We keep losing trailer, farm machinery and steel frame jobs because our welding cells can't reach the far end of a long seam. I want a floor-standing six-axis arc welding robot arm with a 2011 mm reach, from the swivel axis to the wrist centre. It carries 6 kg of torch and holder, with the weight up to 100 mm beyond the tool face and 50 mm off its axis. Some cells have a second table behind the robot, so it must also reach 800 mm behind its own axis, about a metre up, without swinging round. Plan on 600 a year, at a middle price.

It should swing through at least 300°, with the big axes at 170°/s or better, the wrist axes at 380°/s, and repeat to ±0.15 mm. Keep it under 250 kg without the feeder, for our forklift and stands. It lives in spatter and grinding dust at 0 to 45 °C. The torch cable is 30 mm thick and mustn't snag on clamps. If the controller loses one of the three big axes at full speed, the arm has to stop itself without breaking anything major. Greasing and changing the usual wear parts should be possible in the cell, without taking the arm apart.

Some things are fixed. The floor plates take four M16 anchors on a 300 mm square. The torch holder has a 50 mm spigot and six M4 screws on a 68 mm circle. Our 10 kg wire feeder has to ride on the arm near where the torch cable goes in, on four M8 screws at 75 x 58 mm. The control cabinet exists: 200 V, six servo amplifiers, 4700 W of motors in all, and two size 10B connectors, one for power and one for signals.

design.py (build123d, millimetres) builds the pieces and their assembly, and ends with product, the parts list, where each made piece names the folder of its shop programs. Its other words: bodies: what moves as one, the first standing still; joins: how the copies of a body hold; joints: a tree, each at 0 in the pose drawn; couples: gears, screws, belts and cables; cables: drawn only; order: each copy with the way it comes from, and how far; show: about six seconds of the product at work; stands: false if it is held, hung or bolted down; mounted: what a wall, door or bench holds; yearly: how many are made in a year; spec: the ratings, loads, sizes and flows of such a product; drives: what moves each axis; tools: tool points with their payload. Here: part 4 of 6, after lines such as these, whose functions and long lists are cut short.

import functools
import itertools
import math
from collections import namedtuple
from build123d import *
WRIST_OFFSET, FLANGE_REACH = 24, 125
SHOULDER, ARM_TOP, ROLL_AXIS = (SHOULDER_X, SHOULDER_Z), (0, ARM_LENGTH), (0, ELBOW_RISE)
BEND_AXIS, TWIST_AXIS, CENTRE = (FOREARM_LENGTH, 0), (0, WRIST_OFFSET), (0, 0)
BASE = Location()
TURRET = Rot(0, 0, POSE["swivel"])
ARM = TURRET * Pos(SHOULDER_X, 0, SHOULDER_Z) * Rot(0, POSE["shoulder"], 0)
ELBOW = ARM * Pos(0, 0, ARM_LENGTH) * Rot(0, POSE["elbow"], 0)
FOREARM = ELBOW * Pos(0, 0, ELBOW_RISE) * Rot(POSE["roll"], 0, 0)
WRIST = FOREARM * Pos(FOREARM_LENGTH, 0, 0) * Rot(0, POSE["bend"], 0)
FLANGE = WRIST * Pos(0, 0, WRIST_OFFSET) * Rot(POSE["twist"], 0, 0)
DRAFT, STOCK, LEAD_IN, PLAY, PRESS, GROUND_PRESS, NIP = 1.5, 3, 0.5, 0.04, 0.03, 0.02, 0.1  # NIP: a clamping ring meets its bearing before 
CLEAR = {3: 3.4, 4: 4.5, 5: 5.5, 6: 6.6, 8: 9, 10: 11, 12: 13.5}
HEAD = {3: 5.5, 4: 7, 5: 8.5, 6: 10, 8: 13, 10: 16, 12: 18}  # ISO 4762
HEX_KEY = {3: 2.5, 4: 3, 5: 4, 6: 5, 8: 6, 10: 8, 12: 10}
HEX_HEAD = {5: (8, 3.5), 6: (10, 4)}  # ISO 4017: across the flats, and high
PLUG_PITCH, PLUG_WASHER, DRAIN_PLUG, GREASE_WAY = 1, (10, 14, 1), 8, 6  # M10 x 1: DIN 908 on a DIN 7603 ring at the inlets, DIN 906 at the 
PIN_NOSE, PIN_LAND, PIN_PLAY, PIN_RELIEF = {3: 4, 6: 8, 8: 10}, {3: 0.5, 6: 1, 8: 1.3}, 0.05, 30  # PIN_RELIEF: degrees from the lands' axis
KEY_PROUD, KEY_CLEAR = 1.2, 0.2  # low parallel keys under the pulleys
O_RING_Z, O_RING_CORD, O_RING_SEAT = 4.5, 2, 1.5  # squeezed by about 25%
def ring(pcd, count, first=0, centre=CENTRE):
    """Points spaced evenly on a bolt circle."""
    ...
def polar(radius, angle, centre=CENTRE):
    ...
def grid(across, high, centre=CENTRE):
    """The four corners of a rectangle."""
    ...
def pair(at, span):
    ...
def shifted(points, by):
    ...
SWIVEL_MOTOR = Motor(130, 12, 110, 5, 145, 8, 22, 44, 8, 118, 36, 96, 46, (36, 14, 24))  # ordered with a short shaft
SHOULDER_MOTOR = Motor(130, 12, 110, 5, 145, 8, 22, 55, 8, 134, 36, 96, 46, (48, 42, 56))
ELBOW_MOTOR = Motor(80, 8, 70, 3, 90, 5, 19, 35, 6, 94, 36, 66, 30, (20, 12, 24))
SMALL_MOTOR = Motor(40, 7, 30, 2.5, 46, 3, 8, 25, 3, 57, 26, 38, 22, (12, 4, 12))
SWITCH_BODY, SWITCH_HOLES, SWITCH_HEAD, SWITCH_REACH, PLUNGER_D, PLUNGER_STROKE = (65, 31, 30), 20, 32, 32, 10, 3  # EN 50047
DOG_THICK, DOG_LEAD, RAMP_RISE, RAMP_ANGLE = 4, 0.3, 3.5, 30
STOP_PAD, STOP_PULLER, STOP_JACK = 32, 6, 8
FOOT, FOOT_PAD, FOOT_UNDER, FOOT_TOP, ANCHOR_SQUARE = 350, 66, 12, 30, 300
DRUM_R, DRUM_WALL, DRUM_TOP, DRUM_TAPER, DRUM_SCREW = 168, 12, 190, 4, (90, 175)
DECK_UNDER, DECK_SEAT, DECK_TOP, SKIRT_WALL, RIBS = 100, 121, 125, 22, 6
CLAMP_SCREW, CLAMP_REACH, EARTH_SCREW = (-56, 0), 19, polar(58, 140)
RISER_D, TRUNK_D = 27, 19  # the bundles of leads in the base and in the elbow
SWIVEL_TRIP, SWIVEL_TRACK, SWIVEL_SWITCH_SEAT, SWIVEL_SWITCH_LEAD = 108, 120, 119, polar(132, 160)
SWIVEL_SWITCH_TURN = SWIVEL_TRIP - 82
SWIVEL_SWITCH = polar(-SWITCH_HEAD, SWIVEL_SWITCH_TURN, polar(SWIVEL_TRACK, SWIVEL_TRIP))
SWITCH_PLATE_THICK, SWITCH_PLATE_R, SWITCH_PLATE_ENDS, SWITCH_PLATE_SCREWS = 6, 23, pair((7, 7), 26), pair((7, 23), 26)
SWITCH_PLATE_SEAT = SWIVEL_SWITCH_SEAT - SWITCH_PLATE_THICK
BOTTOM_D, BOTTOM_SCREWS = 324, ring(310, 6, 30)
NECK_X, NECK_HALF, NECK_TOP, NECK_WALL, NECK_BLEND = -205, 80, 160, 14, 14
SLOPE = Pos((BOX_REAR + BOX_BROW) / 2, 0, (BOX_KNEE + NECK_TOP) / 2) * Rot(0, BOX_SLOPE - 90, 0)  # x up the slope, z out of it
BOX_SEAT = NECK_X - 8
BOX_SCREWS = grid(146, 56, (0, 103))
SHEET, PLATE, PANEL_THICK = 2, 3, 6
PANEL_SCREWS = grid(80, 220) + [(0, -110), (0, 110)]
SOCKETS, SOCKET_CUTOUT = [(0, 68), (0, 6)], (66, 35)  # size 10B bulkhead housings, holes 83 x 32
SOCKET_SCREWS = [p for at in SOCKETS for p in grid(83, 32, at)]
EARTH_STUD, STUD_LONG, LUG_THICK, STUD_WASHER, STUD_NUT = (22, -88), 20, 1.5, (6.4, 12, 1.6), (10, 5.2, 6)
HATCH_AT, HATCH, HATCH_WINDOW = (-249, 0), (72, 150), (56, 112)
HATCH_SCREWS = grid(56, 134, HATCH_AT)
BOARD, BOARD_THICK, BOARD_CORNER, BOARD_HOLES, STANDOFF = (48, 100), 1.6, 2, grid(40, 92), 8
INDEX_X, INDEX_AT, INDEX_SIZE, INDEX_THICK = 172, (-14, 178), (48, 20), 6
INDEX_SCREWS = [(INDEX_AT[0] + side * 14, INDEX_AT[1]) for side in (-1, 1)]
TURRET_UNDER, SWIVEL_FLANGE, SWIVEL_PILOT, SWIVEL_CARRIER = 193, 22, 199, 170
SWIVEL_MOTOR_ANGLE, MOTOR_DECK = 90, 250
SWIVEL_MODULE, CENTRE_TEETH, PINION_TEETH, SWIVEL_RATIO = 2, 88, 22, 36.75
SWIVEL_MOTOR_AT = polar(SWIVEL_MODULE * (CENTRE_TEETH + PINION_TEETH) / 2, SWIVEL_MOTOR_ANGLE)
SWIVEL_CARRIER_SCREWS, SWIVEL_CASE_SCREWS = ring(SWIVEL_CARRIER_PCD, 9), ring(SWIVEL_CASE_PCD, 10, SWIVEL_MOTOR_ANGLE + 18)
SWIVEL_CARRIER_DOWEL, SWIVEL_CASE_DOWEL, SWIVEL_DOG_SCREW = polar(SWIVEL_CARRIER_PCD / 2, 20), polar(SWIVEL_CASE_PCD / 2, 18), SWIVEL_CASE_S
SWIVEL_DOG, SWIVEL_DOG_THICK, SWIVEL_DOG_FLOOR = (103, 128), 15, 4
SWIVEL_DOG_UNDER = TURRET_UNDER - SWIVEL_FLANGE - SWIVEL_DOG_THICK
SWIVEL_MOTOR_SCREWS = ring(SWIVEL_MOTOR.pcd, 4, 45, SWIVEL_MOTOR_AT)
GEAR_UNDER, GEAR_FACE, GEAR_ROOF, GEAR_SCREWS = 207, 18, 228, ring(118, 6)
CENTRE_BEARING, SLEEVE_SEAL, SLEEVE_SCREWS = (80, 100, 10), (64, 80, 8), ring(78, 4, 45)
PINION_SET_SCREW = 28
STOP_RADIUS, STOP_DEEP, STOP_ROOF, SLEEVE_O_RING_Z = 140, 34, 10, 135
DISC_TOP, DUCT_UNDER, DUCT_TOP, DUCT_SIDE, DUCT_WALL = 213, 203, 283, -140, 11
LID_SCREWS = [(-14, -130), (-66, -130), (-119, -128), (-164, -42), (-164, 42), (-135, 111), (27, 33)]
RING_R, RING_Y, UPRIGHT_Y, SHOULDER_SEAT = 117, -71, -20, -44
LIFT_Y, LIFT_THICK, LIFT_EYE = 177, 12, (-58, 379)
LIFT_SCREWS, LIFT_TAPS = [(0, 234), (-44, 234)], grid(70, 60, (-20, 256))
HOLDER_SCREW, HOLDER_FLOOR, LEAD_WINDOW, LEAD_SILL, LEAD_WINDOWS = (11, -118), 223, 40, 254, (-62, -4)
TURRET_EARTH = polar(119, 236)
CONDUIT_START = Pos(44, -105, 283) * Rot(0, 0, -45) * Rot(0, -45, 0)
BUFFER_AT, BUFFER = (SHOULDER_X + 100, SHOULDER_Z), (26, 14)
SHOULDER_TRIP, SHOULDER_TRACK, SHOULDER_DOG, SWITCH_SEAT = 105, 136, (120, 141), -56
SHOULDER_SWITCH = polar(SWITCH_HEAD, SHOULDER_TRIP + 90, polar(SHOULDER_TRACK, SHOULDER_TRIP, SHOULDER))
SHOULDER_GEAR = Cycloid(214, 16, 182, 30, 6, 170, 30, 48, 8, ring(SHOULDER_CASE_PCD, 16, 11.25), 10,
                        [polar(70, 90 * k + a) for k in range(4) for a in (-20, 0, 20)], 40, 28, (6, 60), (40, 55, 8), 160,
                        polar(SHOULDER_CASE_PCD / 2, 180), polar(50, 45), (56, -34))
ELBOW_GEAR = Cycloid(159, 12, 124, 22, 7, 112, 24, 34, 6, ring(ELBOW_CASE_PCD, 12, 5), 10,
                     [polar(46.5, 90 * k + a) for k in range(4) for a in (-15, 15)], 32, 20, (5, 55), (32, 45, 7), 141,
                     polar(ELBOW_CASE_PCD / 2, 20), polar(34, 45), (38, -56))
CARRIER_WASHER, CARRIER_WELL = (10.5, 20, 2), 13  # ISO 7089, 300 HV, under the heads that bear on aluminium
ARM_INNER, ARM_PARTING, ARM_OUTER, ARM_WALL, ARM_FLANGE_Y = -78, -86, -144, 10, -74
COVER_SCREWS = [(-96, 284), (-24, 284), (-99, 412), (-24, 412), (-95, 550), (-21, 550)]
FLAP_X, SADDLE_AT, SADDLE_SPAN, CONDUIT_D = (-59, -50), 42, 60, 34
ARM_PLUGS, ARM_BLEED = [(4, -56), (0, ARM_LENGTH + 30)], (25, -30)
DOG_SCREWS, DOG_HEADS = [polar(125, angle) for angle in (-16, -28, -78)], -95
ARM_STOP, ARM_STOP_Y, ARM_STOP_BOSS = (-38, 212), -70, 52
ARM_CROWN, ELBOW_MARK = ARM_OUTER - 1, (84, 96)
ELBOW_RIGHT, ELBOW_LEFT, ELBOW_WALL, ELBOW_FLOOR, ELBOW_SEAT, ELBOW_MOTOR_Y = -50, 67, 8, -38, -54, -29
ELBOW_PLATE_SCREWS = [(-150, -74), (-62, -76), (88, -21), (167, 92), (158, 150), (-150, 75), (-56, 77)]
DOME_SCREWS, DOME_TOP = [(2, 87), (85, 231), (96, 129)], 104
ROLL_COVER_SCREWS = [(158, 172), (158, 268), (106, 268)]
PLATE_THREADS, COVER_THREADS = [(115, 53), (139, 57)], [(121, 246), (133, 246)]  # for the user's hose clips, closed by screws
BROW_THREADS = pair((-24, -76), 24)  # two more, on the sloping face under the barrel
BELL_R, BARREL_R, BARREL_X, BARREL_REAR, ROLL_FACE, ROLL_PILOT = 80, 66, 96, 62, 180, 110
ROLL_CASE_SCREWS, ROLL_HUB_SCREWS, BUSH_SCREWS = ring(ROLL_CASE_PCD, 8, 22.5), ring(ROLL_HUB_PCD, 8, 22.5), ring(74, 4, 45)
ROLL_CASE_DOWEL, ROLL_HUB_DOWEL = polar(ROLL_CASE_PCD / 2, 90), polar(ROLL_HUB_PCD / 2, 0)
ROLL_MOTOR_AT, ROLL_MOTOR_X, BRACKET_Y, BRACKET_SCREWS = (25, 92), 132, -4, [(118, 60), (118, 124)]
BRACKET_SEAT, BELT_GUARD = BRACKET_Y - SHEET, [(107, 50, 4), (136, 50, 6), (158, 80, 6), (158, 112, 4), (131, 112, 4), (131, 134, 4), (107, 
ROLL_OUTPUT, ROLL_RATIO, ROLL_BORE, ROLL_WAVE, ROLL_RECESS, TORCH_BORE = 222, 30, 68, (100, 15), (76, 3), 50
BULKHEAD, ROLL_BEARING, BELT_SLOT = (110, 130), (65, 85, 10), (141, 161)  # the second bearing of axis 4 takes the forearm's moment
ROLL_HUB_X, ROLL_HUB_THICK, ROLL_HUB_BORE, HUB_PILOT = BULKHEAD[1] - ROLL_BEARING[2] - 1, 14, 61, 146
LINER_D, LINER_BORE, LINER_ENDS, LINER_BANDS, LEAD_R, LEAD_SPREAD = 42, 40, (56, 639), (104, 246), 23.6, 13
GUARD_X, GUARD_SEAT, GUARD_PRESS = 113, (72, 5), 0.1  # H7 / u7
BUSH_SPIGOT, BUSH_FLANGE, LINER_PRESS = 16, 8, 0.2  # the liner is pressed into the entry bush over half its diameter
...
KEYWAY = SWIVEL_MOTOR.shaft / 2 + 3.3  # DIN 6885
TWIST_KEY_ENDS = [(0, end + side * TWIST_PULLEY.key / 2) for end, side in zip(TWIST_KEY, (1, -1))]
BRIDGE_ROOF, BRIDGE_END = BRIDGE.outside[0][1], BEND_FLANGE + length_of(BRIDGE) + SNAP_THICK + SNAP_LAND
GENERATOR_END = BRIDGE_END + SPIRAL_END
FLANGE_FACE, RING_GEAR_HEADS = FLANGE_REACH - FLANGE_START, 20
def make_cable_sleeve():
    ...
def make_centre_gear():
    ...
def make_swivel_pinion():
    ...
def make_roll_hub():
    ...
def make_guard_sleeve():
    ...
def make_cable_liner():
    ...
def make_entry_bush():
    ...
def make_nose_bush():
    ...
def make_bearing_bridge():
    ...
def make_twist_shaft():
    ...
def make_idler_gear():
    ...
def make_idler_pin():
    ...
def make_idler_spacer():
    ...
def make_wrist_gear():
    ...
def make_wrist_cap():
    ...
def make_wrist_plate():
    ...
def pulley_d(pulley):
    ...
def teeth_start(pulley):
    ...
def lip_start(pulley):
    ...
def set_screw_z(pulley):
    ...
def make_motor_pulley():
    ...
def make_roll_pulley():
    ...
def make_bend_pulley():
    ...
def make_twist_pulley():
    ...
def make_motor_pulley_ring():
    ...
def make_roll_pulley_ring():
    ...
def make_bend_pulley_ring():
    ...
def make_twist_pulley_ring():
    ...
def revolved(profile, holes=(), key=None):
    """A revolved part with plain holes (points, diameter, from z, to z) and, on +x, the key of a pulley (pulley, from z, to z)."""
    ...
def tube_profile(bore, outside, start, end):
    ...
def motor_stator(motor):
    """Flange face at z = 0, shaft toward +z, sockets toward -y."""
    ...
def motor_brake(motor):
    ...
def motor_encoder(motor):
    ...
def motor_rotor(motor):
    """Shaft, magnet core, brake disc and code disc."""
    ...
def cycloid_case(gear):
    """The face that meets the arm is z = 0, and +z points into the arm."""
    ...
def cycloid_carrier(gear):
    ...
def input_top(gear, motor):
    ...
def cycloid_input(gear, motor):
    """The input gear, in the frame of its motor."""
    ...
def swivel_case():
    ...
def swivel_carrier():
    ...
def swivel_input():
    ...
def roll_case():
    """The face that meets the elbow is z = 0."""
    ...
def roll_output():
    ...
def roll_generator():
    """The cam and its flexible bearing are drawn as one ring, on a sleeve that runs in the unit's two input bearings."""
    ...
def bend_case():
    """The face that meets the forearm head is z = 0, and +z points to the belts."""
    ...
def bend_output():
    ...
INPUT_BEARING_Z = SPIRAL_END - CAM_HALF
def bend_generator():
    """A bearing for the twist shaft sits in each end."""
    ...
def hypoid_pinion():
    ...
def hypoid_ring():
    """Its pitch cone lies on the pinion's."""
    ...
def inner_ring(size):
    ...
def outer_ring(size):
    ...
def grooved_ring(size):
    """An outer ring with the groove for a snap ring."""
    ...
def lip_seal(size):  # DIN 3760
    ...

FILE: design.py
O_RINGS = {"Swivel": SWIVEL_PILOT - 3, "Sleeve": 63, "Shoulder": SHOULDER_GEAR.pilot - 3, "Elbow": ELBOW_GEAR.pilot - 3,
           "Shoulder face": SHOULDER_GEAR.hub + 10, "Elbow face": ELBOW_GEAR.hub + 10}  # bores


def o_ring(name):
    with BuildPart() as piece:
        Torus((O_RINGS[name] + O_RING_CORD) / 2, O_RING_CORD / 2)
    return piece.part


def belt(driver, driver_at, driven, driven_at):
    circles = [(*driver_at, pulley_d(driver) / 2), (*driven_at, pulley_d(driven) / 2)]
    return plate(wrapped(circles, -BELT_BACK), BELT_WIDE, windows=[wrapped(circles)])


@functools.cache
def screw(standard, d, length):
    """The face that bears on the work is z = 0, and the shank points to -z."""
    r, tip = d / 2, min(0.12 * d, 0.6)
    head, top = {"ISO4762": ([(r, 0), (HEAD[d] / 2, 0), (HEAD[d] / 2, 0.9 * d), (0.45 * HEAD[d], d)], d),
                 "ISO7380": ([(r, 0), (0.95 * d, 0), (0.95 * d, 0.08 * d), (0.86 * d, 0.22 * d), (0.39 * d, 0.55 * d)], 0.55 * d),
                 "ISO10642": ([(r, -0.62 * d), (1.12 * d, 0)], 0), "ISO4026": ([(r, 0)], 0)}[standard]
    key = HEX_KEY[d] if standard == "ISO4762" else d / 2 if standard == "ISO4026" else HEX_KEY[d] * 0.8
    with BuildPart() as piece:
        revolve(Plane.XZ * outline([(0, -length), (r - tip, -length), (r, tip - length), *head, (0, top)]), Axis.Z)
        with BuildSketch(Plane.XY.offset(top)):
            RegularPolygon(key / 2, 6, major_radius=False)
        extrude(amount=-(0.55 if standard == "ISO4762" else 0.4) * d, mode=Mode.SUBTRACT)
    return piece.part


def hexagon(across, high, bore=0):
    with BuildPart() as piece:
        with BuildSketch():
            RegularPolygon(across / 2, 6, major_radius=False)
            if bore:
                Circle(bore / 2, mode=Mode.SUBTRACT)
        extrude(amount=high)
    return piece.part


def hex_screw(d, length):  # ISO 4017
    r, tip = d / 2, min(0.12 * d, 0.6)
    with BuildPart() as piece:
        add(hexagon(*HEX_HEAD[d]))
        add(spun("z", [(0, -length), (r - tip, -length), (r, tip - length), (r, 0), (0, 0)]))
    return piece.part


def grease_plug():  # DIN 908
    with BuildPart() as piece:
        add(spun("z", [(0, -8), (5, -8), (5, 0), (7, 0), (7, 3, 0.5), (0, 3)]))
        add(hexagon(5, 3), mode=Mode.SUBTRACT)
    return piece.part


def drain_plug():  # DIN 906; its taper thread is drawn straight
    with BuildPart() as piece:
        add(spun("z", [(0, -DRAIN_PLUG), (4.4, -DRAIN_PLUG), (5, 0.6 - DRAIN_PLUG), (5, 0), (0, 0)]))
        add(Pos(0, 0, -4) * hexagon(5, 4), mode=Mode.SUBTRACT)
    return piece.part


@functools.cache
def dowel(d, length):  # ISO 2338
    r, tip = d / 2, d / 10
    return revolved([(0, 0), (r - tip, 0), (r, tip), (r, length - tip), (r - tip, length), (0, length)])


@functools.cache
def diamond_pin(d, length):
    """The shank stands on z = 0; the nose has its lands on y, and leaves room along x."""
    shank, nose, root, tip, land = (d + GROUND_PRESS) / 2, (d - PIN_PLAY) / 2, length - PIN_NOSE[d], d / 10, PIN_LAND[d] / 2
    crest = math.sqrt(nose**2 - land**2)
    with BuildPart() as piece:
        add(spun("z", [(0, 0), (shank - tip, 0), (shank, tip), (shank, root), (nose, root), (nose, length - tip), (nose - tip, length), (0, length)]))
        for side in (-1, 1):
            flanks = [(side * land, -d), (side * land, -crest), (side * (land + crest * math.tan(math.radians(PIN_RELIEF))), 0), (side * land, crest), (side * land, d)]
            add(slab("z", outline([(side * d, d), (side * d, -d), *flanks]), root, length, draft=0), mode=Mode.SUBTRACT)
    return piece.part


def stop_pad(stop):
    return revolved([(stop.tip / 2 - 0.2, 0), (STOP_PAD / 2, 0), (STOP_PAD / 2, stop.long, 1.5), (stop.tip / 2 - 0.2, stop.long)])


def twist_key():  # DIN 6885 A
    top = TWIST_PULLEY.bore / 2 + KEY_PROUD
    return slab("x", wrapped([(*at, TWIST_PULLEY.key / 2) for at in TWIST_KEY_ENDS]), top - TWIST_PULLEY.key, top, draft=0)


def buffer(size, floor, screw_d):
    """A round pad on a steel bush, with its screw's head sunk in it."""
    r, high, bore, well = size[0] / 2, size[1], CLEAR[screw_d] / 2, HEAD[screw_d] / 2 + 0.5
    return revolved([(bore, 0), (r, 0), (r, high, 2), (well, high), (well, floor), (bore, floor)])


def limit_switch(way, reach=SWITCH_REACH):
    """The mounting face is z = 0, with the screws at the origin; the head is turned so that its domed plunger points this way."""
    (long, wide, deep), r = SWITCH_BODY, PLUNGER_D / 2
    head = Plane((SWITCH_HEAD, 0, deep / 2), x_dir=(1, 0, 0), z_dir=WAYS[way]).location
    with BuildPart() as piece:
        add(slab("z", oblong(long, wide, (SWITCH_HEAD - 14 - long / 2, 0), 2), 0, deep, 1, draft=0))
        add(slab("z", oblong(30, 28, (SWITCH_HEAD - 1, 0), 2), 1, deep - 1, 2, draft=0))
        add(head * spun("z", [(0, 0), (8, 0), (8, reach - 9, 1), (r, reach - 9), (r, reach, r), (0, reach)]))
        pierce(ring(SWITCH_HOLES, 2, 90), CLEAR[4], deep)
    return piece.part


def grommet(hole, bore, long):
    r = hole / 2
    return revolved([(bore / 2, -long), (r - 0.4, -long), (r + 0.3, 2 - long), (r + 0.3, 0), (r + 2, 0), (r + 2, 2, 1), (bore / 2, 2)])


def lead_gland():
    thread, _, long = LEAD_GLAND
    with BuildPart() as piece:
        add(hexagon(15, 3.5))
        add(Pos(0, 0, 5.5) * hexagon(15, 10.5))
        add(spun("z", [(0, -long), (thread / 2, -long), (thread / 2, 15), (7.4, 15), (7.4, 22, 5), (0, 22)]))
        add(rod("z", 4.5, -long, 22), mode=Mode.SUBTRACT)
    return piece.part


def lamp():
    return revolved([(0, -20), (6, -20), (6, 0), (14, 0), (14, 4), (12, 4), (11, 17, 9), (0, 17)])


def earth_terminal():
    with BuildPart() as piece:
        add(hexagon(17, 9))
        add(spun("z", [(0, -STUD_LONG), (3, -STUD_LONG), (3, 0), (6, 0), (6, 13), (10, 13), (10, 23, 2), (0, 23)]))
    return piece.part


def bulkhead_socket():
    """Size 10B housing with its insert and two locking levers."""
    with BuildPart() as piece:
        add(plate(oblong(93, 43, radius=4), 4, [(grid(83, 32), CLEAR[4])]))
        add(slab("z", oblong(73, 43, radius=4), 0, 29, draft=0))
        add(slab("z", oblong(66, 36, radius=2), 20, 29, draft=0), mode=Mode.SUBTRACT)
        add(slab("z", oblong(63, 32, radius=2), -14, 26, draft=0))
        for end in (-1, 1):
            for side in (-1, 1):
                add(slab("y", wrapped([(end * 22, 16, 7), (end * 54, 22, 5)]), side * 21, side * 24, draft=0))
            add(rod("y", 11, -25, 25, (end * 54, 22)))
    return piece.part

def conduit_gland():
    """The conduit ends on a shoulder, and a locking ring in the collar snaps into one of its corrugations."""
    bore, (flange, thick) = CONDUIT_D / 2, GLAND_FLANGE
    profile = [(bore - 3, -15), (19.4, -15), (19.9, -14.5), (19.9, 0), (flange / 2, 0), (flange / 2, thick, 1), (21, thick), (21, 9, 1.5), (bore + 0.5, 9),
               (bore - 0.25, 5), (bore, 5), (bore, -6), (bore - 3, -6)]
    return revolved(profile, [(GLAND_SCREWS, CLEAR[4], 0, thick)])


def lead_spots():
    """Where the wrist's five leads lie on the liner."""
    return [polar(LEAD_R, LEAD_SPREAD * k - 90) for k in range(-2, 3)]


def liner_band():
    hugged = [(0, 0, LINER_D / 2), *[(*at, 2.5) for at in lead_spots()]]
    return plate(wrapped(hugged, -1.2), 5, windows=[wrapped(hugged, 0.1)])


def wrist_connector():
    """Four keyed plugs side by side in a frame; the harness comes from -x, and the motors' own leads from +x."""
    long, wide, high = CONNECTOR
    with BuildPart() as piece:
        add(plate(oblong(14, 2 * CONNECTOR_SCREWS[1][1] + 11, radius=3), 3, [(CONNECTOR_SCREWS, CLEAR[4])]))
        add(slab("z", oblong(long, wide, radius=1), 0, high, 1, draft=0))
        for k in range(4):
            add(slab("z", oblong(12, CONNECTOR_PITCH - 2, (-long / 2 - 2, (k - 1.5) * CONNECTOR_PITCH), 1), 4, high - 1, draft=0))
    return piece.part


def lead_grommet():
    half, high = LEAD_WINDOW / 2 + 0.2, DUCT_TOP - LEAD_SILL
    with BuildPart() as piece:
        extrude(outline([(-half, 0, 8), (half, 0, 8), (half, high), (-half, high)]), 13.6, dir=(0, 0, 1))
        for lip in (0, 12.4):
            add(slab("z", outline([(-half - 1.3, 8), (half + 1.3, 8), (half + 1.3, high), (-half - 1.3, high)]), lip, lip + 1.2, draft=0))
        extrude(oblong(LEAD_WINDOW - 6, high - 5, (0, high / 2 + 0.5), 6), 13.6, dir=(0, 0, 1), mode=Mode.SUBTRACT)
    return piece.part


def cable_clamp(bore, high):
    """A lined band on a foot, whose screw stands at the origin."""
    with BuildPart() as piece:
        add(plate(oblong(CLAMP_REACH + 13, 10, (CLAMP_REACH / 2 + 0.5, 0), 2), 3, [([CENTRE], CLEAR[5])]))
        add(slab("x", outline([(-2, 1), (2, 1), (2, high), (-2, high)]), CLAMP_REACH - 5, CLAMP_REACH + 5, draft=0))
        add(rod("x", bore + 4, CLAMP_REACH - 7, CLAMP_REACH + 7, (0, high)))
        add(rod("x", bore, CLAMP_REACH - 7, CLAMP_REACH + 7, (0, high)), mode=Mode.SUBTRACT)
    return piece.part


def conduit_clamp():
    """A lined band, set aslant on a post; it is drawn in the turret's frame."""
    x, y, top = (CONDUIT_START * Pos(0, 0, -CONDUIT_D / 2 - 1)).position
    with BuildPart() as piece:
        add(Pos(0, 0, HOLDER_FLOOR) * plate(wrapped([(*HOLDER_SCREW, 5), (x, y, 5)]), 3, [([HOLDER_SCREW], CLEAR[5])]))
        add(rod("z", 8, HOLDER_FLOOR + 1, top + 3, (x, y)))
        add(CONDUIT_START * rod("x", CONDUIT_D + 4, -7, 7))
        add(CONDUIT_START * rod("x", CONDUIT_D, -14, 14), mode=Mode.SUBTRACT)
    return piece.part


def earth_lug(screw_d):
    return plate(wrapped([(0, 0, screw_d - 0.2), (0, -12, 2.5)]), LUG_THICK, [([CENTRE], CLEAR[screw_d])])


SADDLE_DROP, SADDLE_FOOT = CONDUIT_D / 2 - 0.25, 8  # the saddles pinch the conduit


def conduit_saddle():
    with BuildPart() as piece:
        Box(SADDLE_SPAN + 12, 12, SADDLE_FOOT, align=DOWN)
        add(slab("y", wrapped([(0, 0, SADDLE_DROP + 2), (0, -SADDLE_DROP, SADDLE_DROP + 2)]), -6, 6, draft=0))
        add(slab("y", wrapped([(0, 0, SADDLE_DROP), (0, -SADDLE_DROP, SADDLE_DROP)]), -6, 6, draft=0), mode=Mode.SUBTRACT)
        split(bisect_by=Plane.XY, keep=Keep.BOTTOM)
        with Locations((0, 0, -SADDLE_FOOT)):
            pierce(pair(CENTRE, SADDLE_SPAN), 5, SADDLE_FOOT)
    return piece.part


# ================================================================ where the units sit
SWIVEL_DRIVE = TURRET * Pos(*SWIVEL_MOTOR_AT, MOTOR_DECK) * Rot(180, 0, 0) * Rot(0, 0, -90)
SHOULDER_DRIVE, ELBOW_DRIVE = TURRET * facing("-y", UPRIGHT_Y, SHOULDER), ELBOW * facing("-y", ELBOW_MOTOR_Y)
ROLL_DRIVE = ELBOW * facing("+x", ROLL_MOTOR_X, ROLL_MOTOR_AT, 180)
BEND_DRIVE, TWIST_DRIVE = (FOREARM * facing("-y", seat, at, spin) for (at, seat), spin in zip(WRIST_MOTORS, (-90, 90)))
SHOULDER_CASE, ELBOW_CASE = ARM * facing("-y", ARM_FLANGE_Y), ARM * facing("-y", ARM_INNER, ARM_TOP)
ROLL_CASE, BEND_CASE = ELBOW * facing("+x", ROLL_FACE, ROLL_AXIS), FOREARM * facing("-y", BEAM_FLOOR, BEND_AXIS)
PINION_PLACE = SWIVEL_DRIVE * Pos(0, 0, SWIVEL_MOTOR.shaft_long) * Rot(180, 0, 0)
GEAR_PLACE = TURRET * Pos(0, 0, GEAR_UNDER) * Rot(0, 0, meshed(SWIVEL_MOTOR_AT, PINION_TEETH, 90, CENTRE, CENTRE_TEETH))
INPUT_PLACE = GEAR_PLACE * Pos(0, 0, -GEAR_UNDER)
MOTOR_PULLEYS = [drive * Pos(0, 0, teeth - teeth_start(MOTOR_PULLEY))
                 for drive, teeth in ((ROLL_DRIVE, ROLL_BELT_X - ROLL_MOTOR_X), (BEND_DRIVE, BEND_MOTOR_Y - BEND_BELT_Y), (TWIST_DRIVE, TWIST_MOTOR_Y - TWIST_BELT_Y))]
ROLL_PULLEY_PLACE, BEND_PULLEY_PLACE = (case * Pos(0, 0, teeth + PULLEY_FACE + teeth_start(pulley)) * Rot(180, 0, 0) for case, teeth, pulley in
                                        ((ROLL_CASE, ROLL_BELT_X - ROLL_FACE, ROLL_PULLEY), (BEND_CASE, BEAM_FLOOR - BEND_BELT_Y, BEND_PULLEY)))
TWIST_PULLEY_PLACE = WRIST * facing("-y", TWIST_BELT_Y + teeth_start(TWIST_PULLEY))
TWIST_SHAFT_PLACE = WRIST * facing("+y", WRIST_GEAR_Y + WRIST_GEAR_FACE - length_of(TWIST_SHAFT))
BRIDGE_PLACE, BRIDGE_BEARING_PLACE = BEND_CASE * Pos(0, 0, BEND_FLANGE), BEND_CASE * Pos(0, 0, BRIDGE_END - BRIDGE_BEARING[2])
INPUT_BEARING_PLACE, SWITCH_PLATE_PLACE = BEND_CASE * Pos(0, 0, INPUT_BEARING_Z), facing("+z", SWITCH_PLATE_SEAT, SWIVEL_SWITCH, SWIVEL_SWITCH_TURN)
IDLER_SPIN = meshed(CENTRE, SHAFT_TEETH, 0, IDLER_AT, IDLER_TEETH)
WRIST_GEAR_SPIN = meshed(IDLER_AT, IDLER_TEETH, IDLER_SPIN, HYPOID_AT, HYPOID_TEETH)
ARM_COVER = ARM * facing("-y", ARM_OUTER)
PANEL_FACE, BOARD_PLACE = SLOPE * Pos(0, 0, PANEL_THICK), facing("-z", NECK_TOP + SHEET - STANDOFF, HATCH_AT)
IDLER_PLACE, PINION_BEARINGS = WRIST * facing("+y", WRIST_GEAR_Y + 1, IDLER_AT), [WRIST * facing("+y", y, HYPOID_AT) for y in PINION_Y]
ROLL_BEARING_PLACE, BUSH_PLACE = ELBOW * facing("+x", BULKHEAD[1] - ROLL_BEARING[2], ROLL_AXIS), ELBOW * facing("-x", BARREL_REAR + BUSH_SPIGOT, ROLL_AXIS)
GLAND_PLACE, CONNECTOR_PLACE = ELBOW * facing("-y", GLAND_SEAT, CONDUIT_ENTRY), FOREARM * facing("-y", CONNECTOR_SEAT, CONNECTOR_AT)
SHAFT_BEARINGS = [WRIST * facing("+y", y) for y in (WRIST_BACK, BEAM_FLOOR - GENERATOR_END)]
ROLLER_PLACE = FLANGE * facing("+x", WRIST_FRONT - 10)
STOP_PADS = [ARM * facing("+y", ARM_STOP_Y, ARM_STOP), ELBOW * facing("-y", POST_END, ELBOW_POST)]
SWITCHES = [facing("+z", SWIVEL_SWITCH_SEAT, SWIVEL_SWITCH, SWIVEL_SWITCH_TURN), TURRET * facing("+y", SWITCH_SEAT, SHOULDER_SWITCH, 90 - SHOULDER_TRIP),
            ELBOW * facing("-z", SWITCH_PAD, ELBOW_SWITCH)]
SWITCH_GROMMET, LEAD_GLAND_PLACE = facing("+z", DECK_SEAT - 5, SWIVEL_SWITCH_LEAD), ELBOW * facing("-z", LEAD_GLAND_SEAT, SWITCH_LEAD)
STUD_LUGS = [SLOPE * facing("-z", -k * LUG_THICK, EARTH_STUD, spin) for k, spin in enumerate((25, -25))]
DRAINS = [BASE_MOUTH, TURRET * TURRET_MOUTH, ELBOW * ELBOW_MOUTH]
CLINCH_NUTS = DOME_SCREWS[::2] + PLATE_THREADS + COVER_THREADS
CARRIER_WASHERS = [ELBOW * facing("+y", ELBOW_MOTOR_Y - CARRIER_WELL, at) for at in ELBOW_GEAR.holes]
BRACKET_WASHERS = [ELBOW * facing("+y", BRACKET_Y + PLATE, at) for at in BRACKET_SCREWS]
PLATE_WASHERS = [FOREARM * facing("-y", seat - PLATE, slot) for at, seat in WRIST_MOTORS for slot in shifted(MOTOR_PLATE_SLOTS, at)]
PLUGS = [TURRET * Pos(*TURRET_PLUG, MOTOR_DECK - 5), *[ARM * facing("-y", ARM_OUTER + 1, at) for at in ARM_PLUGS]]
EARTH_LUGS = [facing("-z", DECK_UNDER, EARTH_SCREW, -50), TURRET * facing("+z", HOLDER_FLOOR, TURRET_EARTH, 236), ELBOW * facing("+y", BRACKET_SEAT, ELBOW_EARTH, 90),
              FOREARM * facing("-y", BEAM_FLOOR + 4, HEAD_EARTH, 60)]
LAMPS = [(ELBOW * facing("-y", ELBOW_RIGHT, LAMP_AT), ELBOW_FLOOR - ELBOW_RIGHT), (ELBOW * facing("+y", DOME_FOOT, LAMP_AT), PLATE)]

Screws = namedtuple("Screws", "size body places")


def fixed(size, body, frame, way, level, points):
    return Screws(size, body, [frame * facing(way, level, at) for at in points])


def set_screw(size, body, place, radius, z):
    return fixed(size, body, place, "+x", radius + int(size.split("x")[1]), [(0, z)])


def pulley_screw(body, place, pulley):
    return set_screw(f"ISO4026 M{PULLEY_SCREW}x5", body, place, pulley.bore / 2 + KEY_PROUD, set_screw_z(pulley))


def ring_seat(pulley):
    return Pos(0, 0, lip_start(pulley) - RING_THICK)


def pinned(size, body, frame, way, level, *points):
    """Dowels that stand with half their length on each side of a joint face."""
    return Screws("ISO2338 " + size, body, [frame * facing(way, level, at) * Pos(0, 0, -int(size.split("x")[1]) / 2) for at in points])


def clocked(size, body, frame, way, level, at, pilot=CENTRE):
    """A diamond pin whose nose stands out of a joint face, with its lands across the line to the pilot."""
    (d, length), place = map(int, size.split("x")), facing(way, level, at)
    line = (place.inverse() * facing(way, level, pilot)).position
    return Screws("DIAMOND " + size, body, [frame * place * Rot(0, 0, math.degrees(math.atan2(line.Y, line.X))) * Pos(0, 0, PIN_NOSE[d] - length)])


SMALL_MOTOR_SCREWS = ring(SMALL_MOTOR.pcd, 4, 45)
SCREWS = {
    "swivel carrier": fixed("ISO4762 M12x40", "base", BASE, "-z", DECK_UNDER, SWIVEL_CARRIER_SCREWS),
    "sleeve": fixed("ISO4762 M5x14", "base", BASE, "-z", DECK_UNDER - 6, SLEEVE_SCREWS),
    "bottom plate": fixed("ISO7380 M5x10", "base", BASE, "-z", FOOT_UNDER - PLATE, BOTTOM_SCREWS),
    "cable clamp": fixed("ISO7380 M5x10", "base", BASE, "-z", DECK_UNDER - 3, [CLAMP_SCREW]),
    **{f"{body} earth": fixed("ISO7380 M5x10", body, lug, "+z", LUG_THICK, [CENTRE]) for body, lug in zip(("base", "turret", "elbow", "forearm"), EARTH_LUGS)},
    "conduit clamp": fixed("ISO7380 M5x10", "turret", TURRET, "+z", HOLDER_FLOOR + 3, [HOLDER_SCREW]),
    "connector box": fixed("ISO4762 M6x20", "base", BASE, "-x", BOX_SEAT, BOX_SCREWS),
    "panel": fixed("ISO7380 M5x12", "base", SLOPE, "+z", PANEL_THICK, PANEL_SCREWS),
    "sockets": fixed("ISO4762 M4x10", "base", PANEL_FACE, "+z", 4, SOCKET_SCREWS),
    "battery lid": fixed("ISO7380 M4x8", "base", BASE, "+z", NECK_TOP + SHEET, HATCH_SCREWS),
    "board": fixed("ISO7380 M3x6", "base", BOARD_PLACE, "+z", BOARD_THICK, BOARD_HOLES),
    "index plate": fixed("ISO4762 M6x14", "base", BASE, "+x", INDEX_X + INDEX_THICK, INDEX_SCREWS),
    "switch plate": fixed("ISO4762 M5x14", "base", SWITCH_PLATE_PLACE, "+z", SWITCH_PLATE_THICK, SWITCH_PLATE_SCREWS),
    **{f"service cover {side}": Screws("ISO7380 M5x10", "base", [SERVICE_PLACE * seat * Pos(0, 0, SHEET) for seat in seats])
       for side, seats in (("front", SERVICE_SEATS[:2]), ("rear", SERVICE_SEATS[2:]))},
    "drum": Screws("ISO4017 M5x8", "base", [on_drum(*DRUM_SCREW)]),
    "jacking thread": fixed(f"ISO4026 M{STOP_JACK}x8", "turret", TURRET, "+z", TURRET_UNDER + STOP_DEEP + STOP_ROOF, [(STOP_RADIUS, 0)]),
    "swivel case": fixed("ISO4762 M10x40", "turret", TURRET, "-z", TURRET_UNDER - SWIVEL_FLANGE, [at for at in SWIVEL_CASE_SCREWS if at != SWIVEL_DOG_SCREW]),
    "swivel dog": fixed("ISO4762 M10x45", "turret", TURRET, "-z", TURRET_UNDER - SWIVEL_FLANGE - SWIVEL_DOG_FLOOR, [SWIVEL_DOG_SCREW]),
    "centre gear": fixed("ISO4762 M6x20", "centre gear", GEAR_PLACE, "+z", GEAR_FACE - 7, GEAR_SCREWS),
    "pinion": set_screw("ISO4026 M5x5", "swivel rotor", PINION_PLACE, KEYWAY - 0.3, PINION_SET_SCREW),
    "swivel motor": fixed("ISO4762 M8x25", "turret", TURRET, "+z", MOTOR_DECK + SWIVEL_MOTOR.flange, SWIVEL_MOTOR_SCREWS),
    "turret lid": fixed("ISO7380 M5x10", "turret", TURRET, "+z", DUCT_TOP + SHEET, LID_SCREWS),
    "lifting plate": fixed("ISO4762 M8x25", "turret", TURRET, "+y", LIFT_Y + LIFT_THICK, LIFT_SCREWS),
    **{f"{axis} switch": fixed(f"ISO4762 M4x{long}", body, place, "+z", SWITCH_BODY[2], ring(SWITCH_HOLES, 2, 90))
       for axis, body, place, long in zip(("swivel", "shoulder", "elbow"), ("base", "turret", "elbow"), SWITCHES, (35, 40, 40))},
    "buffer": fixed("ISO4762 M6x16", "turret", TURRET, "+y", UPRIGHT_Y + BUFFER[1] / 2, [BUFFER_AT]),
    "shoulder dog": fixed("ISO4762 M4x25", "upper arm", ARM, "-y", DOG_HEADS, DOG_SCREWS),
    "shoulder carrier": fixed("ISO4762 M10x30", "turret", TURRET, "+y", UPRIGHT_Y - 11, shifted(SHOULDER_GEAR.holes, SHOULDER)),
    "shoulder motor": fixed("ISO4762 M8x25", "turret", SHOULDER_DRIVE, "-z", -SHOULDER_MOTOR.flange, ring(SHOULDER_MOTOR.pcd, 4, 45)),
    "shoulder input": fixed("ISO4762 M6x60", "shoulder rotor", SHOULDER_DRIVE, "+z", input_top(SHOULDER_GEAR, SHOULDER_MOTOR), [CENTRE]),
    "shoulder case": fixed("ISO4762 M8x35", "upper arm", SHOULDER_CASE, "-z", -SHOULDER_GEAR.flange, SHOULDER_GEAR.case_holes),
    "elbow case": fixed("ISO4762 M6x25", "upper arm", ELBOW_CASE, "-z", -ELBOW_GEAR.flange, [at for at in ELBOW_GEAR.case_holes if at not in ELBOW_DOG_SCREWS]),
    "elbow dog": fixed("ISO4762 M6x30", "upper arm", ELBOW_CASE, "-z", -ELBOW_GEAR.flange - DOG_THICK, ELBOW_DOG_SCREWS),
    "air bleed": fixed("ISO4026 M5x5", "upper arm", ARM, "-y", ARM_CROWN, [ARM_BLEED]),
    "arm cover": fixed("ISO7380 M5x10", "upper arm", ARM_COVER, "+z", SHEET, COVER_SCREWS),
    "saddles": Screws("ISO7380 M5x10", "upper arm", [ARM_COVER * flap * Pos(*at, SHEET) for flap in FLAPS for at in SADDLE_SCREWS]),
    "elbow carrier": Screws("ISO4762 M10x30", "elbow", [place * Pos(0, 0, CARRIER_WASHER[2]) for place in CARRIER_WASHERS]),
    "gland": fixed("ISO4762 M4x12", "elbow", GLAND_PLACE, "+z", GLAND_FLANGE[1], GLAND_SCREWS),
    "elbow clamp": fixed("ISO7380 M5x10", "elbow", ELBOW, "+y", ELBOW_FLOOR + 3, [ELBOW_CLAMP]),
    "elbow motor": fixed("ISO4762 M5x20", "elbow", ELBOW_DRIVE, "-z", -ELBOW_MOTOR.flange, ring(ELBOW_MOTOR.pcd, 4, 45)),
    "elbow input": fixed("ISO4762 M5x55", "elbow rotor", ELBOW_DRIVE, "+z", input_top(ELBOW_GEAR, ELBOW_MOTOR), [CENTRE]),
    "elbow plate": fixed("ISO4762 M4x12", "elbow", ELBOW, "+y", DOME_FOOT, ELBOW_PLATE_SCREWS),
    "roll cover": fixed("ISO4762 M4x12", "elbow", ELBOW, "+y", DOME_FOOT, ROLL_COVER_SCREWS),
    "clip threads": fixed("ISO7380 M4x8", "elbow", ELBOW, "+y", DOME_FOOT, PLATE_THREADS + COVER_THREADS),
    "brow threads": fixed("ISO7380 M4x8", "elbow", ELBOW * ELBOW_BROW, "+z", 0, BROW_THREADS),
    "support threads": fixed("ISO4017 M6x8", "elbow", ELBOW, "+z", SUPPORT_SEAT, pair(SUPPORT_AT, SUPPORT_SPAN)),
    "dome": fixed("ISO4762 M4x14", "elbow", ELBOW, "+y", DOME_FOOT + 8, DOME_SCREWS[::2]),
    "dome top": fixed("ISO4762 M4x20", "elbow", ELBOW, "+y", DOME_FOOT + 8, DOME_SCREWS[1:2]),
    "entry bush": fixed("ISO4762 M4x14", "elbow", ELBOW, "-x", BARREL_REAR - BUSH_FLANGE, shifted(BUSH_SCREWS, ROLL_AXIS)),
    "roll motor": fixed("ISO4762 M3x8", "elbow", ROLL_DRIVE, "+z", PLATE, SMALL_MOTOR_SCREWS),
    "motor bracket": Screws("ISO4762 M5x14", "elbow", [place * Pos(0, 0, BRACKET_WASHER[2]) for place in BRACKET_WASHERS]),
    "roll case": fixed("ISO4762 M5x25", "elbow", ROLL_CASE, "+z", 12, ROLL_CASE_SCREWS),
    "roll motor pulley": pulley_screw("roll rotor", MOTOR_PULLEYS[0], MOTOR_PULLEY),
    "roll pulley": pulley_screw("roll generator", ROLL_PULLEY_PLACE, ROLL_PULLEY),
    "roll hub": fixed("ISO4762 M6x16", "forearm", FOREARM, "+x", BELL_SEAT - 7, ROLL_HUB_SCREWS),
    "bell": fixed("ISO4762 M8x25", "forearm", FOREARM, "+x", BELL_HEADS, TUBE_SCREWS),
    "head": fixed("ISO4762 M8x25", "forearm", FOREARM, "-x", TUBE_HEADS, TUBE_SCREWS),
    "bend motor": fixed("ISO4762 M3x8", "forearm", BEND_DRIVE, "+z", PLATE, SMALL_MOTOR_SCREWS),
    "twist motor": fixed("ISO4762 M3x8", "forearm", TWIST_DRIVE, "+z", PLATE, SMALL_MOTOR_SCREWS),
    **{f"{axis} motor plate": Screws("ISO4762 M4x10", "forearm", [place * Pos(0, 0, PLATE_WASHER[2]) for place in washers])
       for axis, washers in (("bend", PLATE_WASHERS[:2]), ("twist", PLATE_WASHERS[2:]))},
    "connector": fixed("ISO4762 M4x10", "forearm", CONNECTOR_PLACE, "+z", 3, CONNECTOR_SCREWS),
    "bend case": fixed("ISO4762 M3x12", "forearm", BEND_CASE, "+z", BEND_FLANGE, [at for at in BEND_CASE_SCREWS if at not in BRIDGE_SCREWS]),
    "bridge": fixed("ISO4762 M3x20", "forearm", BRIDGE_PLACE, "+z", BRIDGE_FOOT, BRIDGE_SCREWS),
    "guide loop": fixed("ISO4762 M4x14", "forearm", FOREARM, "-y", BEAM_FLOOR + 5, LOOP_SCREWS),

    "belt cover": fixed("ISO4762 M4x16", "forearm", FOREARM, "-y", BEAM_RIM - 8, BEAM_SCREWS),
    "bend motor pulley": pulley_screw("bend rotor", MOTOR_PULLEYS[1], MOTOR_PULLEY),
    "twist motor pulley": pulley_screw("twist rotor", MOTOR_PULLEYS[2], MOTOR_PULLEY),
    "bend pulley": pulley_screw("bend generator", BEND_PULLEY_PLACE, BEND_PULLEY),
    "twist pulley": pulley_screw("twist shaft", TWIST_PULLEY_PLACE, TWIST_PULLEY),
    "wrist": fixed("ISO4762 M4x10", "wrist", WRIST, "+y", WRIST_FLOOR - 4, BEND_SCREWS),
    "wrist plate": fixed("ISO7380 M3x8", "wrist", WRIST, "+y", WRIST_RIM + WRIST_PLATE_THICK - RELIEF_DEEP, WRIST_PLATE_SCREWS),
    "wrist clip": fixed("ISO4017 M5x8", "wrist", WRIST, "+y", CLIP_SEAT, CLIP_THREADS),
    "wrist cap": fixed("ISO10642 M3x8", "wrist", WRIST, "-y", CAP_Y - CAP_THICK, CAP_SCREWS),
    "wrist inlet": fixed("ISO4026 M5x5", "wrist", WRIST, "+y", WRIST_R - 2, [WRIST_INLET]),
    "wrist outlet": fixed("ISO4026 M5x5", "wrist", WRIST, "+z", 45, [WRIST_OUTLET]),
    "retainer": fixed("ISO4762 M3x16", "wrist", WRIST, "+x", WRIST_FRONT + 9, RETAINER_SCREWS),
    "ring gear": fixed("ISO4762 M3x20", "flange", FLANGE, "+x", FLANGE_REACH - RING_GEAR_HEADS, RING_GEAR_SCREWS),
    # A pin clocks each bolted face of the six axes
    "swivel carrier dowel": clocked("8x20", "base", BASE, "+z", DECK_SEAT, SWIVEL_CARRIER_DOWEL),
    "swivel case dowel": clocked("6x16", "turret", TURRET, "-z", TURRET_UNDER, SWIVEL_CASE_DOWEL),
    "shoulder carrier dowel": clocked("8x20", "turret", TURRET, "-y", SHOULDER_SEAT, *shifted([SHOULDER_GEAR.dowel], SHOULDER), SHOULDER),
    "shoulder case dowel": clocked("6x16", "upper arm", ARM, "+y", ARM_FLANGE_Y, SHOULDER_GEAR.case_dowel),
    "elbow case dowel": clocked("6x16", "upper arm", ARM, "+y", ARM_INNER, *shifted([ELBOW_GEAR.case_dowel], ARM_TOP), ARM_TOP),
    "elbow carrier dowel": clocked("8x20", "elbow", ELBOW, "-y", ELBOW_SEAT, ELBOW_GEAR.dowel),
    "roll case dowel": clocked("6x16", "elbow", ROLL_CASE, "+z", 0, ROLL_CASE_DOWEL),
    "roll hub dowel": clocked("6x14", "forearm", FOREARM, "-x", ROLL_OUTPUT, ROLL_HUB_DOWEL),
    "bell dowel": clocked("6x14", "forearm", FOREARM, "+x", BELL_SEAT, ROLL_HUB_DOWEL),
    "tube dowel": pinned("6x16", "forearm", FOREARM, "+x", TUBE_END, TUBE_DOWELS[0]),  # round: it is the head's pilot
    "head dowel": clocked("6x16", "forearm", FOREARM, "-x", TUBE_END, TUBE_DOWELS[1], TUBE_DOWELS[0]),
    "bend case dowel": clocked("3x8", "forearm", BEND_CASE, "+z", 0, BEND_CASE_DOWEL),
    "wrist dowel": clocked("3x8", "wrist", WRIST, "-y", WRIST_BACK, BEND_DOWEL)}


def screws(size):
    """Every screw or dowel of one size, in its place."""
    standard, numbers = size.split()
    d, length = map(int, numbers.lstrip("M").split("x"))
    shape = {"ISO2338": dowel, "DIAMOND": diamond_pin, "ISO4017": hex_screw}.get(standard, functools.partial(screw, standard))(d, length)
    return [place * shape for group in SCREWS.values() if group.size == size for place in group.places]


def screw_name(size):
    standard, numbers = size.split()
    return {"ISO4762": "Cap screw ", "ISO7380": "Button screw ", "ISO10642": "Countersunk screw ", "ISO4026": "Set screw ", "ISO4017": "Hex screw ",
            "ISO2338": "Dowel ", "DIAMOND": "Diamond pin "}[standard] + numbers


def screws_of(*joints):
    """The names of the screws of these joints."""
    names, counts = [], {}
    for joint, group in SCREWS.items():
        first = counts.get(group.size, 0)
        counts[group.size] = first + len(group.places)
        names += [f"{screw_name(group.size)}-{k + 1}" for k in range(first, counts[group.size])] if joint in joints else []
    return names


if __name__ == "__main__":
    small_stator, small_brake, small_encoder, small_rotor = (part(SMALL_MOTOR) for part in (motor_stator, motor_brake, motor_encoder, motor_rotor))
    motor_pulley, motor_ring, motor_plate = make_motor_pulley(), make_motor_pulley_ring(), make_motor_plate()
    assembly = Compound(children=[
        BASE * make_base(),  # Base-1
        Pos(0, 0, FOOT_UNDER - PLATE) * make_bottom_plate(),  # Bottom plate-1
        SERVICE_PLACE * make_service_cover(),  # Service cover-1
        SWITCH_PLATE_PLACE * make_switch_plate(),  # Switch plate-1
        BASE * make_connector_box(),  # Connector box-1
        SLOPE * make_connector_panel(),  # Connector panel-1
        PANEL_FACE * Pos(*SOCKETS[0]) * bulkhead_socket(),  # Power socket-1
        PANEL_FACE * Pos(*SOCKETS[1]) * bulkhead_socket(),  # Signal socket-1
        PANEL_FACE * Pos(*EARTH_STUD) * earth_terminal(),  # Earth terminal-1
        *[place * earth_lug(6) for place in STUD_LUGS],  # Stud lug
        STUD_LUGS[1] * Pos(0, 0, LUG_THICK) * revolved(tube_profile(*STUD_WASHER[:2], 0, STUD_WASHER[2])),  # Stud washer-1
        STUD_LUGS[1] * Pos(0, 0, LUG_THICK + STUD_WASHER[2]) * hexagon(*STUD_NUT),  # Stud nut-1
        Pos(0, 0, NECK_TOP) * make_battery_lid(),  # Battery lid-1
        *[BOARD_PLACE * Pos(*at, -STANDOFF) * revolved(tube_profile(3, 4.2, 0, STANDOFF)) for at in BOARD_HOLES],  # Standoff
        BOARD_PLACE * make_battery_board(),  # Battery board-1
        facing("+x", INDEX_X) * make_index_plate(),  # Index plate-1
        facing("-z", DECK_UNDER, CLAMP_SCREW, 180) * cable_clamp(RISER_D, 46),  # Cable clamp-1
        ELBOW * facing("+y", ELBOW_FLOOR, ELBOW_CLAMP) * cable_clamp(TRUNK_D, ELBOW_CLAMP_HIGH),  # Elbow clamp-1
        *[place * earth_lug(5) for place in EARTH_LUGS],  # Earth lug
        TURRET * conduit_clamp(),  # Conduit clamp-1
        TURRET * facing("+y", 30.6, (LEAD_WINDOWS[0], LEAD_SILL), 180) * lead_grommet(),  # Lead grommet-1
        TURRET * facing("+x", 26.6, (LEAD_WINDOWS[1], LEAD_SILL)) * lead_grommet(),  # Lead grommet-2
        Pos(0, 0, DECK_UNDER - 6) * make_cable_sleeve(),  # Cable sleeve-1
        BASE * swivel_carrier(),  # Swivel reducer carrier-1
        TURRET * swivel_case(),  # Swivel reducer case-1
        INPUT_PLACE * swivel_input(),  # Swivel reducer input-1
        Pos(0, 0, TURRET_UNDER + O_RING_Z) * o_ring("Swivel"),  # Swivel O-ring-1
        Pos(0, 0, SLEEVE_O_RING_Z) * o_ring("Sleeve"),  # Sleeve O-ring-1
        GEAR_PLACE * make_centre_gear(),  # Centre gear-1
        Pos(0, 0, GEAR_ROOF) * inner_ring(CENTRE_BEARING),  # Centre bearing inner-1
        Pos(0, 0, GEAR_ROOF) * outer_ring(CENTRE_BEARING),  # Centre bearing outer-1
        Pos(0, 0, GEAR_ROOF + CENTRE_BEARING[2] + 2) * lip_seal(SLEEVE_SEAL),  # Sleeve seal-1
        TURRET * make_turret(),  # Turret-1
        TURRET * Pos(0, 0, DUCT_TOP) * make_turret_lid(),  # Turret lid-1
        TURRET * facing("-y", LIFT_Y + LIFT_THICK) * make_lifting_plate(),  # Lifting plate-1
        SWIVEL_DRIVE * motor_stator(SWIVEL_MOTOR),  # Swivel stator-1
        SWIVEL_DRIVE * motor_rotor(SWIVEL_MOTOR),  # Swivel rotor-1
        SWIVEL_DRIVE * motor_brake(SWIVEL_MOTOR),  # Swivel brake-1
        SWIVEL_DRIVE * motor_encoder(SWIVEL_MOTOR),  # Swivel encoder-1
        PINION_PLACE * make_swivel_pinion(),  # Swivel pinion-1
        SHOULDER_DRIVE * motor_stator(SHOULDER_MOTOR),  # Shoulder stator-1
        SHOULDER_DRIVE * motor_rotor(SHOULDER_MOTOR),  # Shoulder rotor-1
        SHOULDER_DRIVE * motor_brake(SHOULDER_MOTOR),  # Shoulder brake-1
        SHOULDER_DRIVE * motor_encoder(SHOULDER_MOTOR),  # Shoulder encoder-1
        SHOULDER_DRIVE * cycloid_input(SHOULDER_GEAR, SHOULDER_MOTOR),  # Shoulder input gear-1
        SHOULDER_DRIVE * Pos(0, 0, 18) * Rot(180, 0, 0) * lip_seal(SHOULDER_GEAR.seal),  # Shoulder seal-1
        TURRET * facing("-y", ARM_FLANGE_Y, SHOULDER) * cycloid_carrier(SHOULDER_GEAR),  # Shoulder reducer carrier-1
        SHOULDER_CASE * cycloid_case(SHOULDER_GEAR),  # Shoulder reducer case-1
        SHOULDER_CASE * Pos(0, 0, O_RING_Z) * o_ring("Shoulder"),  # Shoulder O-ring-1
        TURRET * facing("-y", SHOULDER_SEAT + O_RING_SEAT / 2, SHOULDER) * o_ring("Shoulder face"),  # Shoulder face O-ring-1
        ARM * make_upper_arm(),  # Upper arm-1
        ARM_COVER * make_arm_cover(),  # Arm cover-1
        *[ARM_COVER * flap * Pos(0, SADDLE_AT) * conduit_saddle() for flap in FLAPS],  # Conduit saddle
        ELBOW_CASE * cycloid_case(ELBOW_GEAR),  # Elbow reducer case-1
        ELBOW_CASE * Pos(0, 0, O_RING_Z) * o_ring("Elbow"),  # Elbow O-ring-1
        ELBOW * facing("-y", ELBOW_SEAT + O_RING_SEAT / 2) * o_ring("Elbow face"),  # Elbow face O-ring-1
        TURRET * Rot(0, 0, SWIVEL_TRIP + 180) * Pos(0, 0, SWIVEL_DOG_UNDER) * make_swivel_dog(),  # Swivel dog-1
        ARM * facing("-y", ARM_FLANGE_Y + DOG_THICK) * make_shoulder_dog(),  # Shoulder dog-1
        ELBOW_CASE * Pos(0, 0, -ELBOW_GEAR.flange - DOG_THICK) * make_elbow_dog(),  # Elbow dog-1
        ELBOW * facing("-y", ARM_INNER) * cycloid_carrier(ELBOW_GEAR),  # Elbow reducer carrier-1
        ELBOW * make_elbow_housing(),  # Elbow housing-1
        *[place * revolved(tube_profile(*CARRIER_WASHER[:2], 0, CARRIER_WASHER[2])) for place in CARRIER_WASHERS],  # Washer
        ELBOW_DRIVE * motor_stator(ELBOW_MOTOR),  # Elbow stator-1
        ELBOW_DRIVE * motor_rotor(ELBOW_MOTOR),  # Elbow rotor-1
        ELBOW_DRIVE * motor_brake(ELBOW_MOTOR),  # Elbow brake-1
        ELBOW_DRIVE * motor_encoder(ELBOW_MOTOR),  # Elbow encoder-1
        ELBOW_DRIVE * cycloid_input(ELBOW_GEAR, ELBOW_MOTOR),  # Elbow input gear-1
        ELBOW_DRIVE * Pos(0, 0, 15) * Rot(180, 0, 0) * lip_seal(ELBOW_GEAR.seal),  # Elbow seal-1
        ELBOW * facing("-y", DOME_FOOT) * make_elbow_plate(),  # Elbow plate-1
        *[ELBOW * facing("-y", ELBOW_LEFT, at) * revolved([(2, -0.9), (2.7, -0.9), (2.7, 0), (3.95, 0), (3.95, 2), (2, 2)]) for at in CLINCH_NUTS],  # Clinch nut
        ELBOW * facing("-y", DOME_FOOT) * make_roll_cover(),  # Roll cover-1
        ELBOW * make_elbow_dome(),  # Elbow dome-1
        BUSH_PLACE * make_entry_bush(),  # Entry bush-1
        GLAND_PLACE * conduit_gland(),  # Conduit gland-1
        *[place * lamp() for place, _ in LAMPS],  # Servo lamp
        *[place * Pos(0, 0, -wall - 6) * hexagon(18, 6, 12) for place, wall in LAMPS],  # Lamp nut
        ELBOW * facing("-y", BRACKET_Y) * make_belt_guard(),  # Belt guard-1
        ELBOW * make_motor_bracket(),  # Motor bracket-1
        *[place * revolved(tube_profile(*BRACKET_WASHER[:2], 0, BRACKET_WASHER[2])) for place in BRACKET_WASHERS],  # Bracket washer
        ROLL_DRIVE * small_stator,  # Roll stator-1
        ROLL_DRIVE * small_rotor,  # Roll rotor-1
        ROLL_DRIVE * small_brake,  # Roll brake-1
        ROLL_DRIVE * small_encoder,  # Roll encoder-1
        *[place * motor_pulley for place in MOTOR_PULLEYS],  # Motor pulley
        *[place * ring_seat(MOTOR_PULLEY) * motor_ring for place in MOTOR_PULLEYS],  # Motor pulley ring
        ELBOW * facing("+x", ROLL_BELT_X + BELT_FLOAT) * belt(MOTOR_PULLEY, ROLL_MOTOR_AT, ROLL_PULLEY, ROLL_AXIS),  # Roll belt-1
        ROLL_PULLEY_PLACE * make_roll_pulley(),  # Roll pulley-1
        ROLL_PULLEY_PLACE * ring_seat(ROLL_PULLEY) * make_roll_pulley_ring(),  # Roll pulley ring-1
        ROLL_CASE * roll_case(),  # Roll reducer case-1
        ROLL_CASE * roll_generator(),  # Roll wave generator-1
        FOREARM * facing("+x", ROLL_FACE) * roll_output(),  # Roll reducer output-1
        FOREARM * facing("+x", ROLL_HUB_X) * make_roll_hub(),  # Roll hub-1
        ROLL_BEARING_PLACE * inner_ring(ROLL_BEARING),  # Roll bearing inner-1
        ROLL_BEARING_PLACE * outer_ring(ROLL_BEARING),  # Roll bearing outer-1
        ELBOW * facing("+x", GUARD_X, ROLL_AXIS) * make_guard_sleeve(),  # Guard sleeve-1
        ELBOW * facing("+x", LINER_ENDS[0], ROLL_AXIS) * make_cable_liner(),  # Cable liner-1
        *[ELBOW * facing("+x", x, ROLL_AXIS) * liner_band() for x in LINER_BANDS],  # Liner band
        FOREARM * make_forearm_tube(),  # Forearm tube-1
        FOREARM * make_forearm_head(),  # Forearm head-1
        FOREARM * facing("+x", NOSE_FACE - NOSE_BUSH.outside[0][1]) * make_nose_bush(),  # Nose bush-1
        FOREARM * facing("-y", BEAM_FLOOR + 4, PLUG_ROOM_ENTRY) * grommet(18, 13.5, 7),  # Wrist grommet-1
        CONNECTOR_PLACE * wrist_connector(),  # Wrist connector-1
        FOREARM * make_belt_cover(),  # Belt cover-1
        FOREARM * facing("+x", LOOP_X) * make_guide_loop(),  # Guide loop-1
        *[FOREARM * facing("-y", seat, at) * motor_plate for at, seat in WRIST_MOTORS],  # Motor plate
        *[place * revolved(tube_profile(*PLATE_WASHER[:2], 0, PLATE_WASHER[2])) for place in PLATE_WASHERS],  # Plate washer
        *[drive * small_stator for drive in (BEND_DRIVE, TWIST_DRIVE)],  # Wrist stator
        *[drive * small_rotor for drive in (BEND_DRIVE, TWIST_DRIVE)],  # Wrist rotor
        *[drive * small_brake for drive in (BEND_DRIVE, TWIST_DRIVE)],  # Wrist brake
        *[drive * small_encoder for drive in (BEND_DRIVE, TWIST_DRIVE)],  # Wrist encoder
        FOREARM * facing("-y", BEND_BELT_Y - BELT_FLOAT) * belt(MOTOR_PULLEY, BEND_MOTOR_AT, BEND_PULLEY, BEND_AXIS),  # Bend belt-1
        FOREARM * facing("-y", TWIST_BELT_Y - BELT_FLOAT) * belt(MOTOR_PULLEY, TWIST_MOTOR_AT, TWIST_PULLEY, BEND_AXIS),  # Twist belt-1
        BEND_PULLEY_PLACE * make_bend_pulley(),  # Bend pulley-1
        BEND_PULLEY_PLACE * ring_seat(BEND_PULLEY) * make_bend_pulley_ring(),  # Bend pulley ring-1
        BRIDGE_PLACE * make_bearing_bridge(),  # Bearing bridge-1
        BRIDGE_BEARING_PLACE * inner_ring(BRIDGE_BEARING),  # Bridge bearing inner-1
        BRIDGE_BEARING_PLACE * grooved_ring(BRIDGE_BEARING),  # Bridge bearing outer-1
        BRIDGE_PLACE * Pos(0, 0, length_of(BRIDGE)) * revolved(tube_profile(*SNAP_RING, 0, SNAP_THICK)),  # Snap ring-1
        INPUT_BEARING_PLACE * inner_ring(INPUT_BEARING),  # Input bearing inner-1
        INPUT_BEARING_PLACE * outer_ring(INPUT_BEARING),  # Input bearing outer-1
        BEND_CASE * Pos(0, 0, BRIDGE_END) * revolved(tube_profile(*THRUST_RING, 0, SPIRAL_THICK)),  # Thrust ring-1
        INPUT_BEARING_PLACE * revolved(tube_profile(*INPUT_RING, -SPIRAL_THICK, 0)),  # Input ring-1
        WRIST * facing("-y", WRIST_BACK - SHAFT_SEAL_SUNK) * lip_seal(SHAFT_SEAL),  # Shaft seal-1
        BEND_CASE * bend_case(),  # Bend reducer case-1
        BEND_CASE * bend_generator(),  # Bend wave generator-1
        WRIST * facing("-y", BEAM_FLOOR) * bend_output(),  # Bend reducer output-1
        WRIST * make_wrist_body(),  # Wrist body-1
        WRIST * facing("-y", WRIST_RIM + WRIST_PLATE_THICK) * make_wrist_plate(),  # Wrist plate-1
        WRIST * facing("+y", CAP_Y - CAP_THICK, HYPOID_AT) * make_wrist_cap(),  # Wrist cap-1
        TWIST_PULLEY_PLACE * make_twist_pulley(),  # Twist pulley-1
        TWIST_PULLEY_PLACE * ring_seat(TWIST_PULLEY) * make_twist_pulley_ring(),  # Twist pulley ring-1
        TWIST_SHAFT_PLACE * make_twist_shaft(),  # Twist shaft-1
        TWIST_SHAFT_PLACE * twist_key(),  # Twist key-1
        SHAFT_BEARINGS[1] * revolved(tube_profile(*SHAFT_SHIM[:2], -SHAFT_SHIM[2], 0)),  # Shaft shim-1

        *[place * inner_ring(SHAFT_BEARING) for place in SHAFT_BEARINGS],  # Shaft bearing inner
        *[place * outer_ring(SHAFT_BEARING) for place in SHAFT_BEARINGS],  # Shaft bearing outer
        WRIST * facing("+y", WRIST_FLOOR - 6, IDLER_AT) * make_idler_pin(),  # Idler pin-1
        IDLER_PLACE * Pos(0, 0, IDLER_BEARING[2]) * make_idler_spacer(),  # Idler spacer-1
        WRIST * facing("+y", WRIST_GEAR_Y, IDLER_AT, -IDLER_SPIN) * make_idler_gear(),  # Idler gear-1
        WRIST * facing("+y", WRIST_GEAR_Y - GEAR_BOSS, HYPOID_AT, -WRIST_GEAR_SPIN) * make_wrist_gear(),  # Wrist gear-1
        PINION_BEARINGS[0] * hypoid_pinion(),  # Hypoid pinion-1
        IDLER_PLACE * inner_ring(IDLER_BEARING),  # Gear bearing inner-1
        IDLER_PLACE * outer_ring(IDLER_BEARING),  # Gear bearing outer-1
        *[place * inner_ring(PINION_BEARING) for place in PINION_BEARINGS],  # Pinion bearing inner
        *[place * outer_ring(PINION_BEARING) for place in PINION_BEARINGS],  # Pinion bearing outer
        *[place * Pos(0, 0, PINION_BEARING[2]) * revolved(tube_profile(*PINION_SHIM, 0, SHIM)) for place in PINION_BEARINGS],  # Pinion shim
        WRIST * facing("-x", WRIST_FRONT - 10, TWIST_AXIS) * revolved(tube_profile(*RING_SHIM, 0, SHIM)),  # Ring shim-1
        WRIST * facing("-x", REAR_SEAL_X, TWIST_AXIS) * lip_seal(REAR_SEAL),  # Rear seal-1
        FLANGE * facing("+x", 0) * hypoid_ring(),  # Hypoid ring gear-1
        ROLLER_PLACE * inner_ring(CROSS_ROLLER),  # Flange bearing inner-1
        ROLLER_PLACE * outer_ring(CROSS_ROLLER),  # Flange bearing outer-1
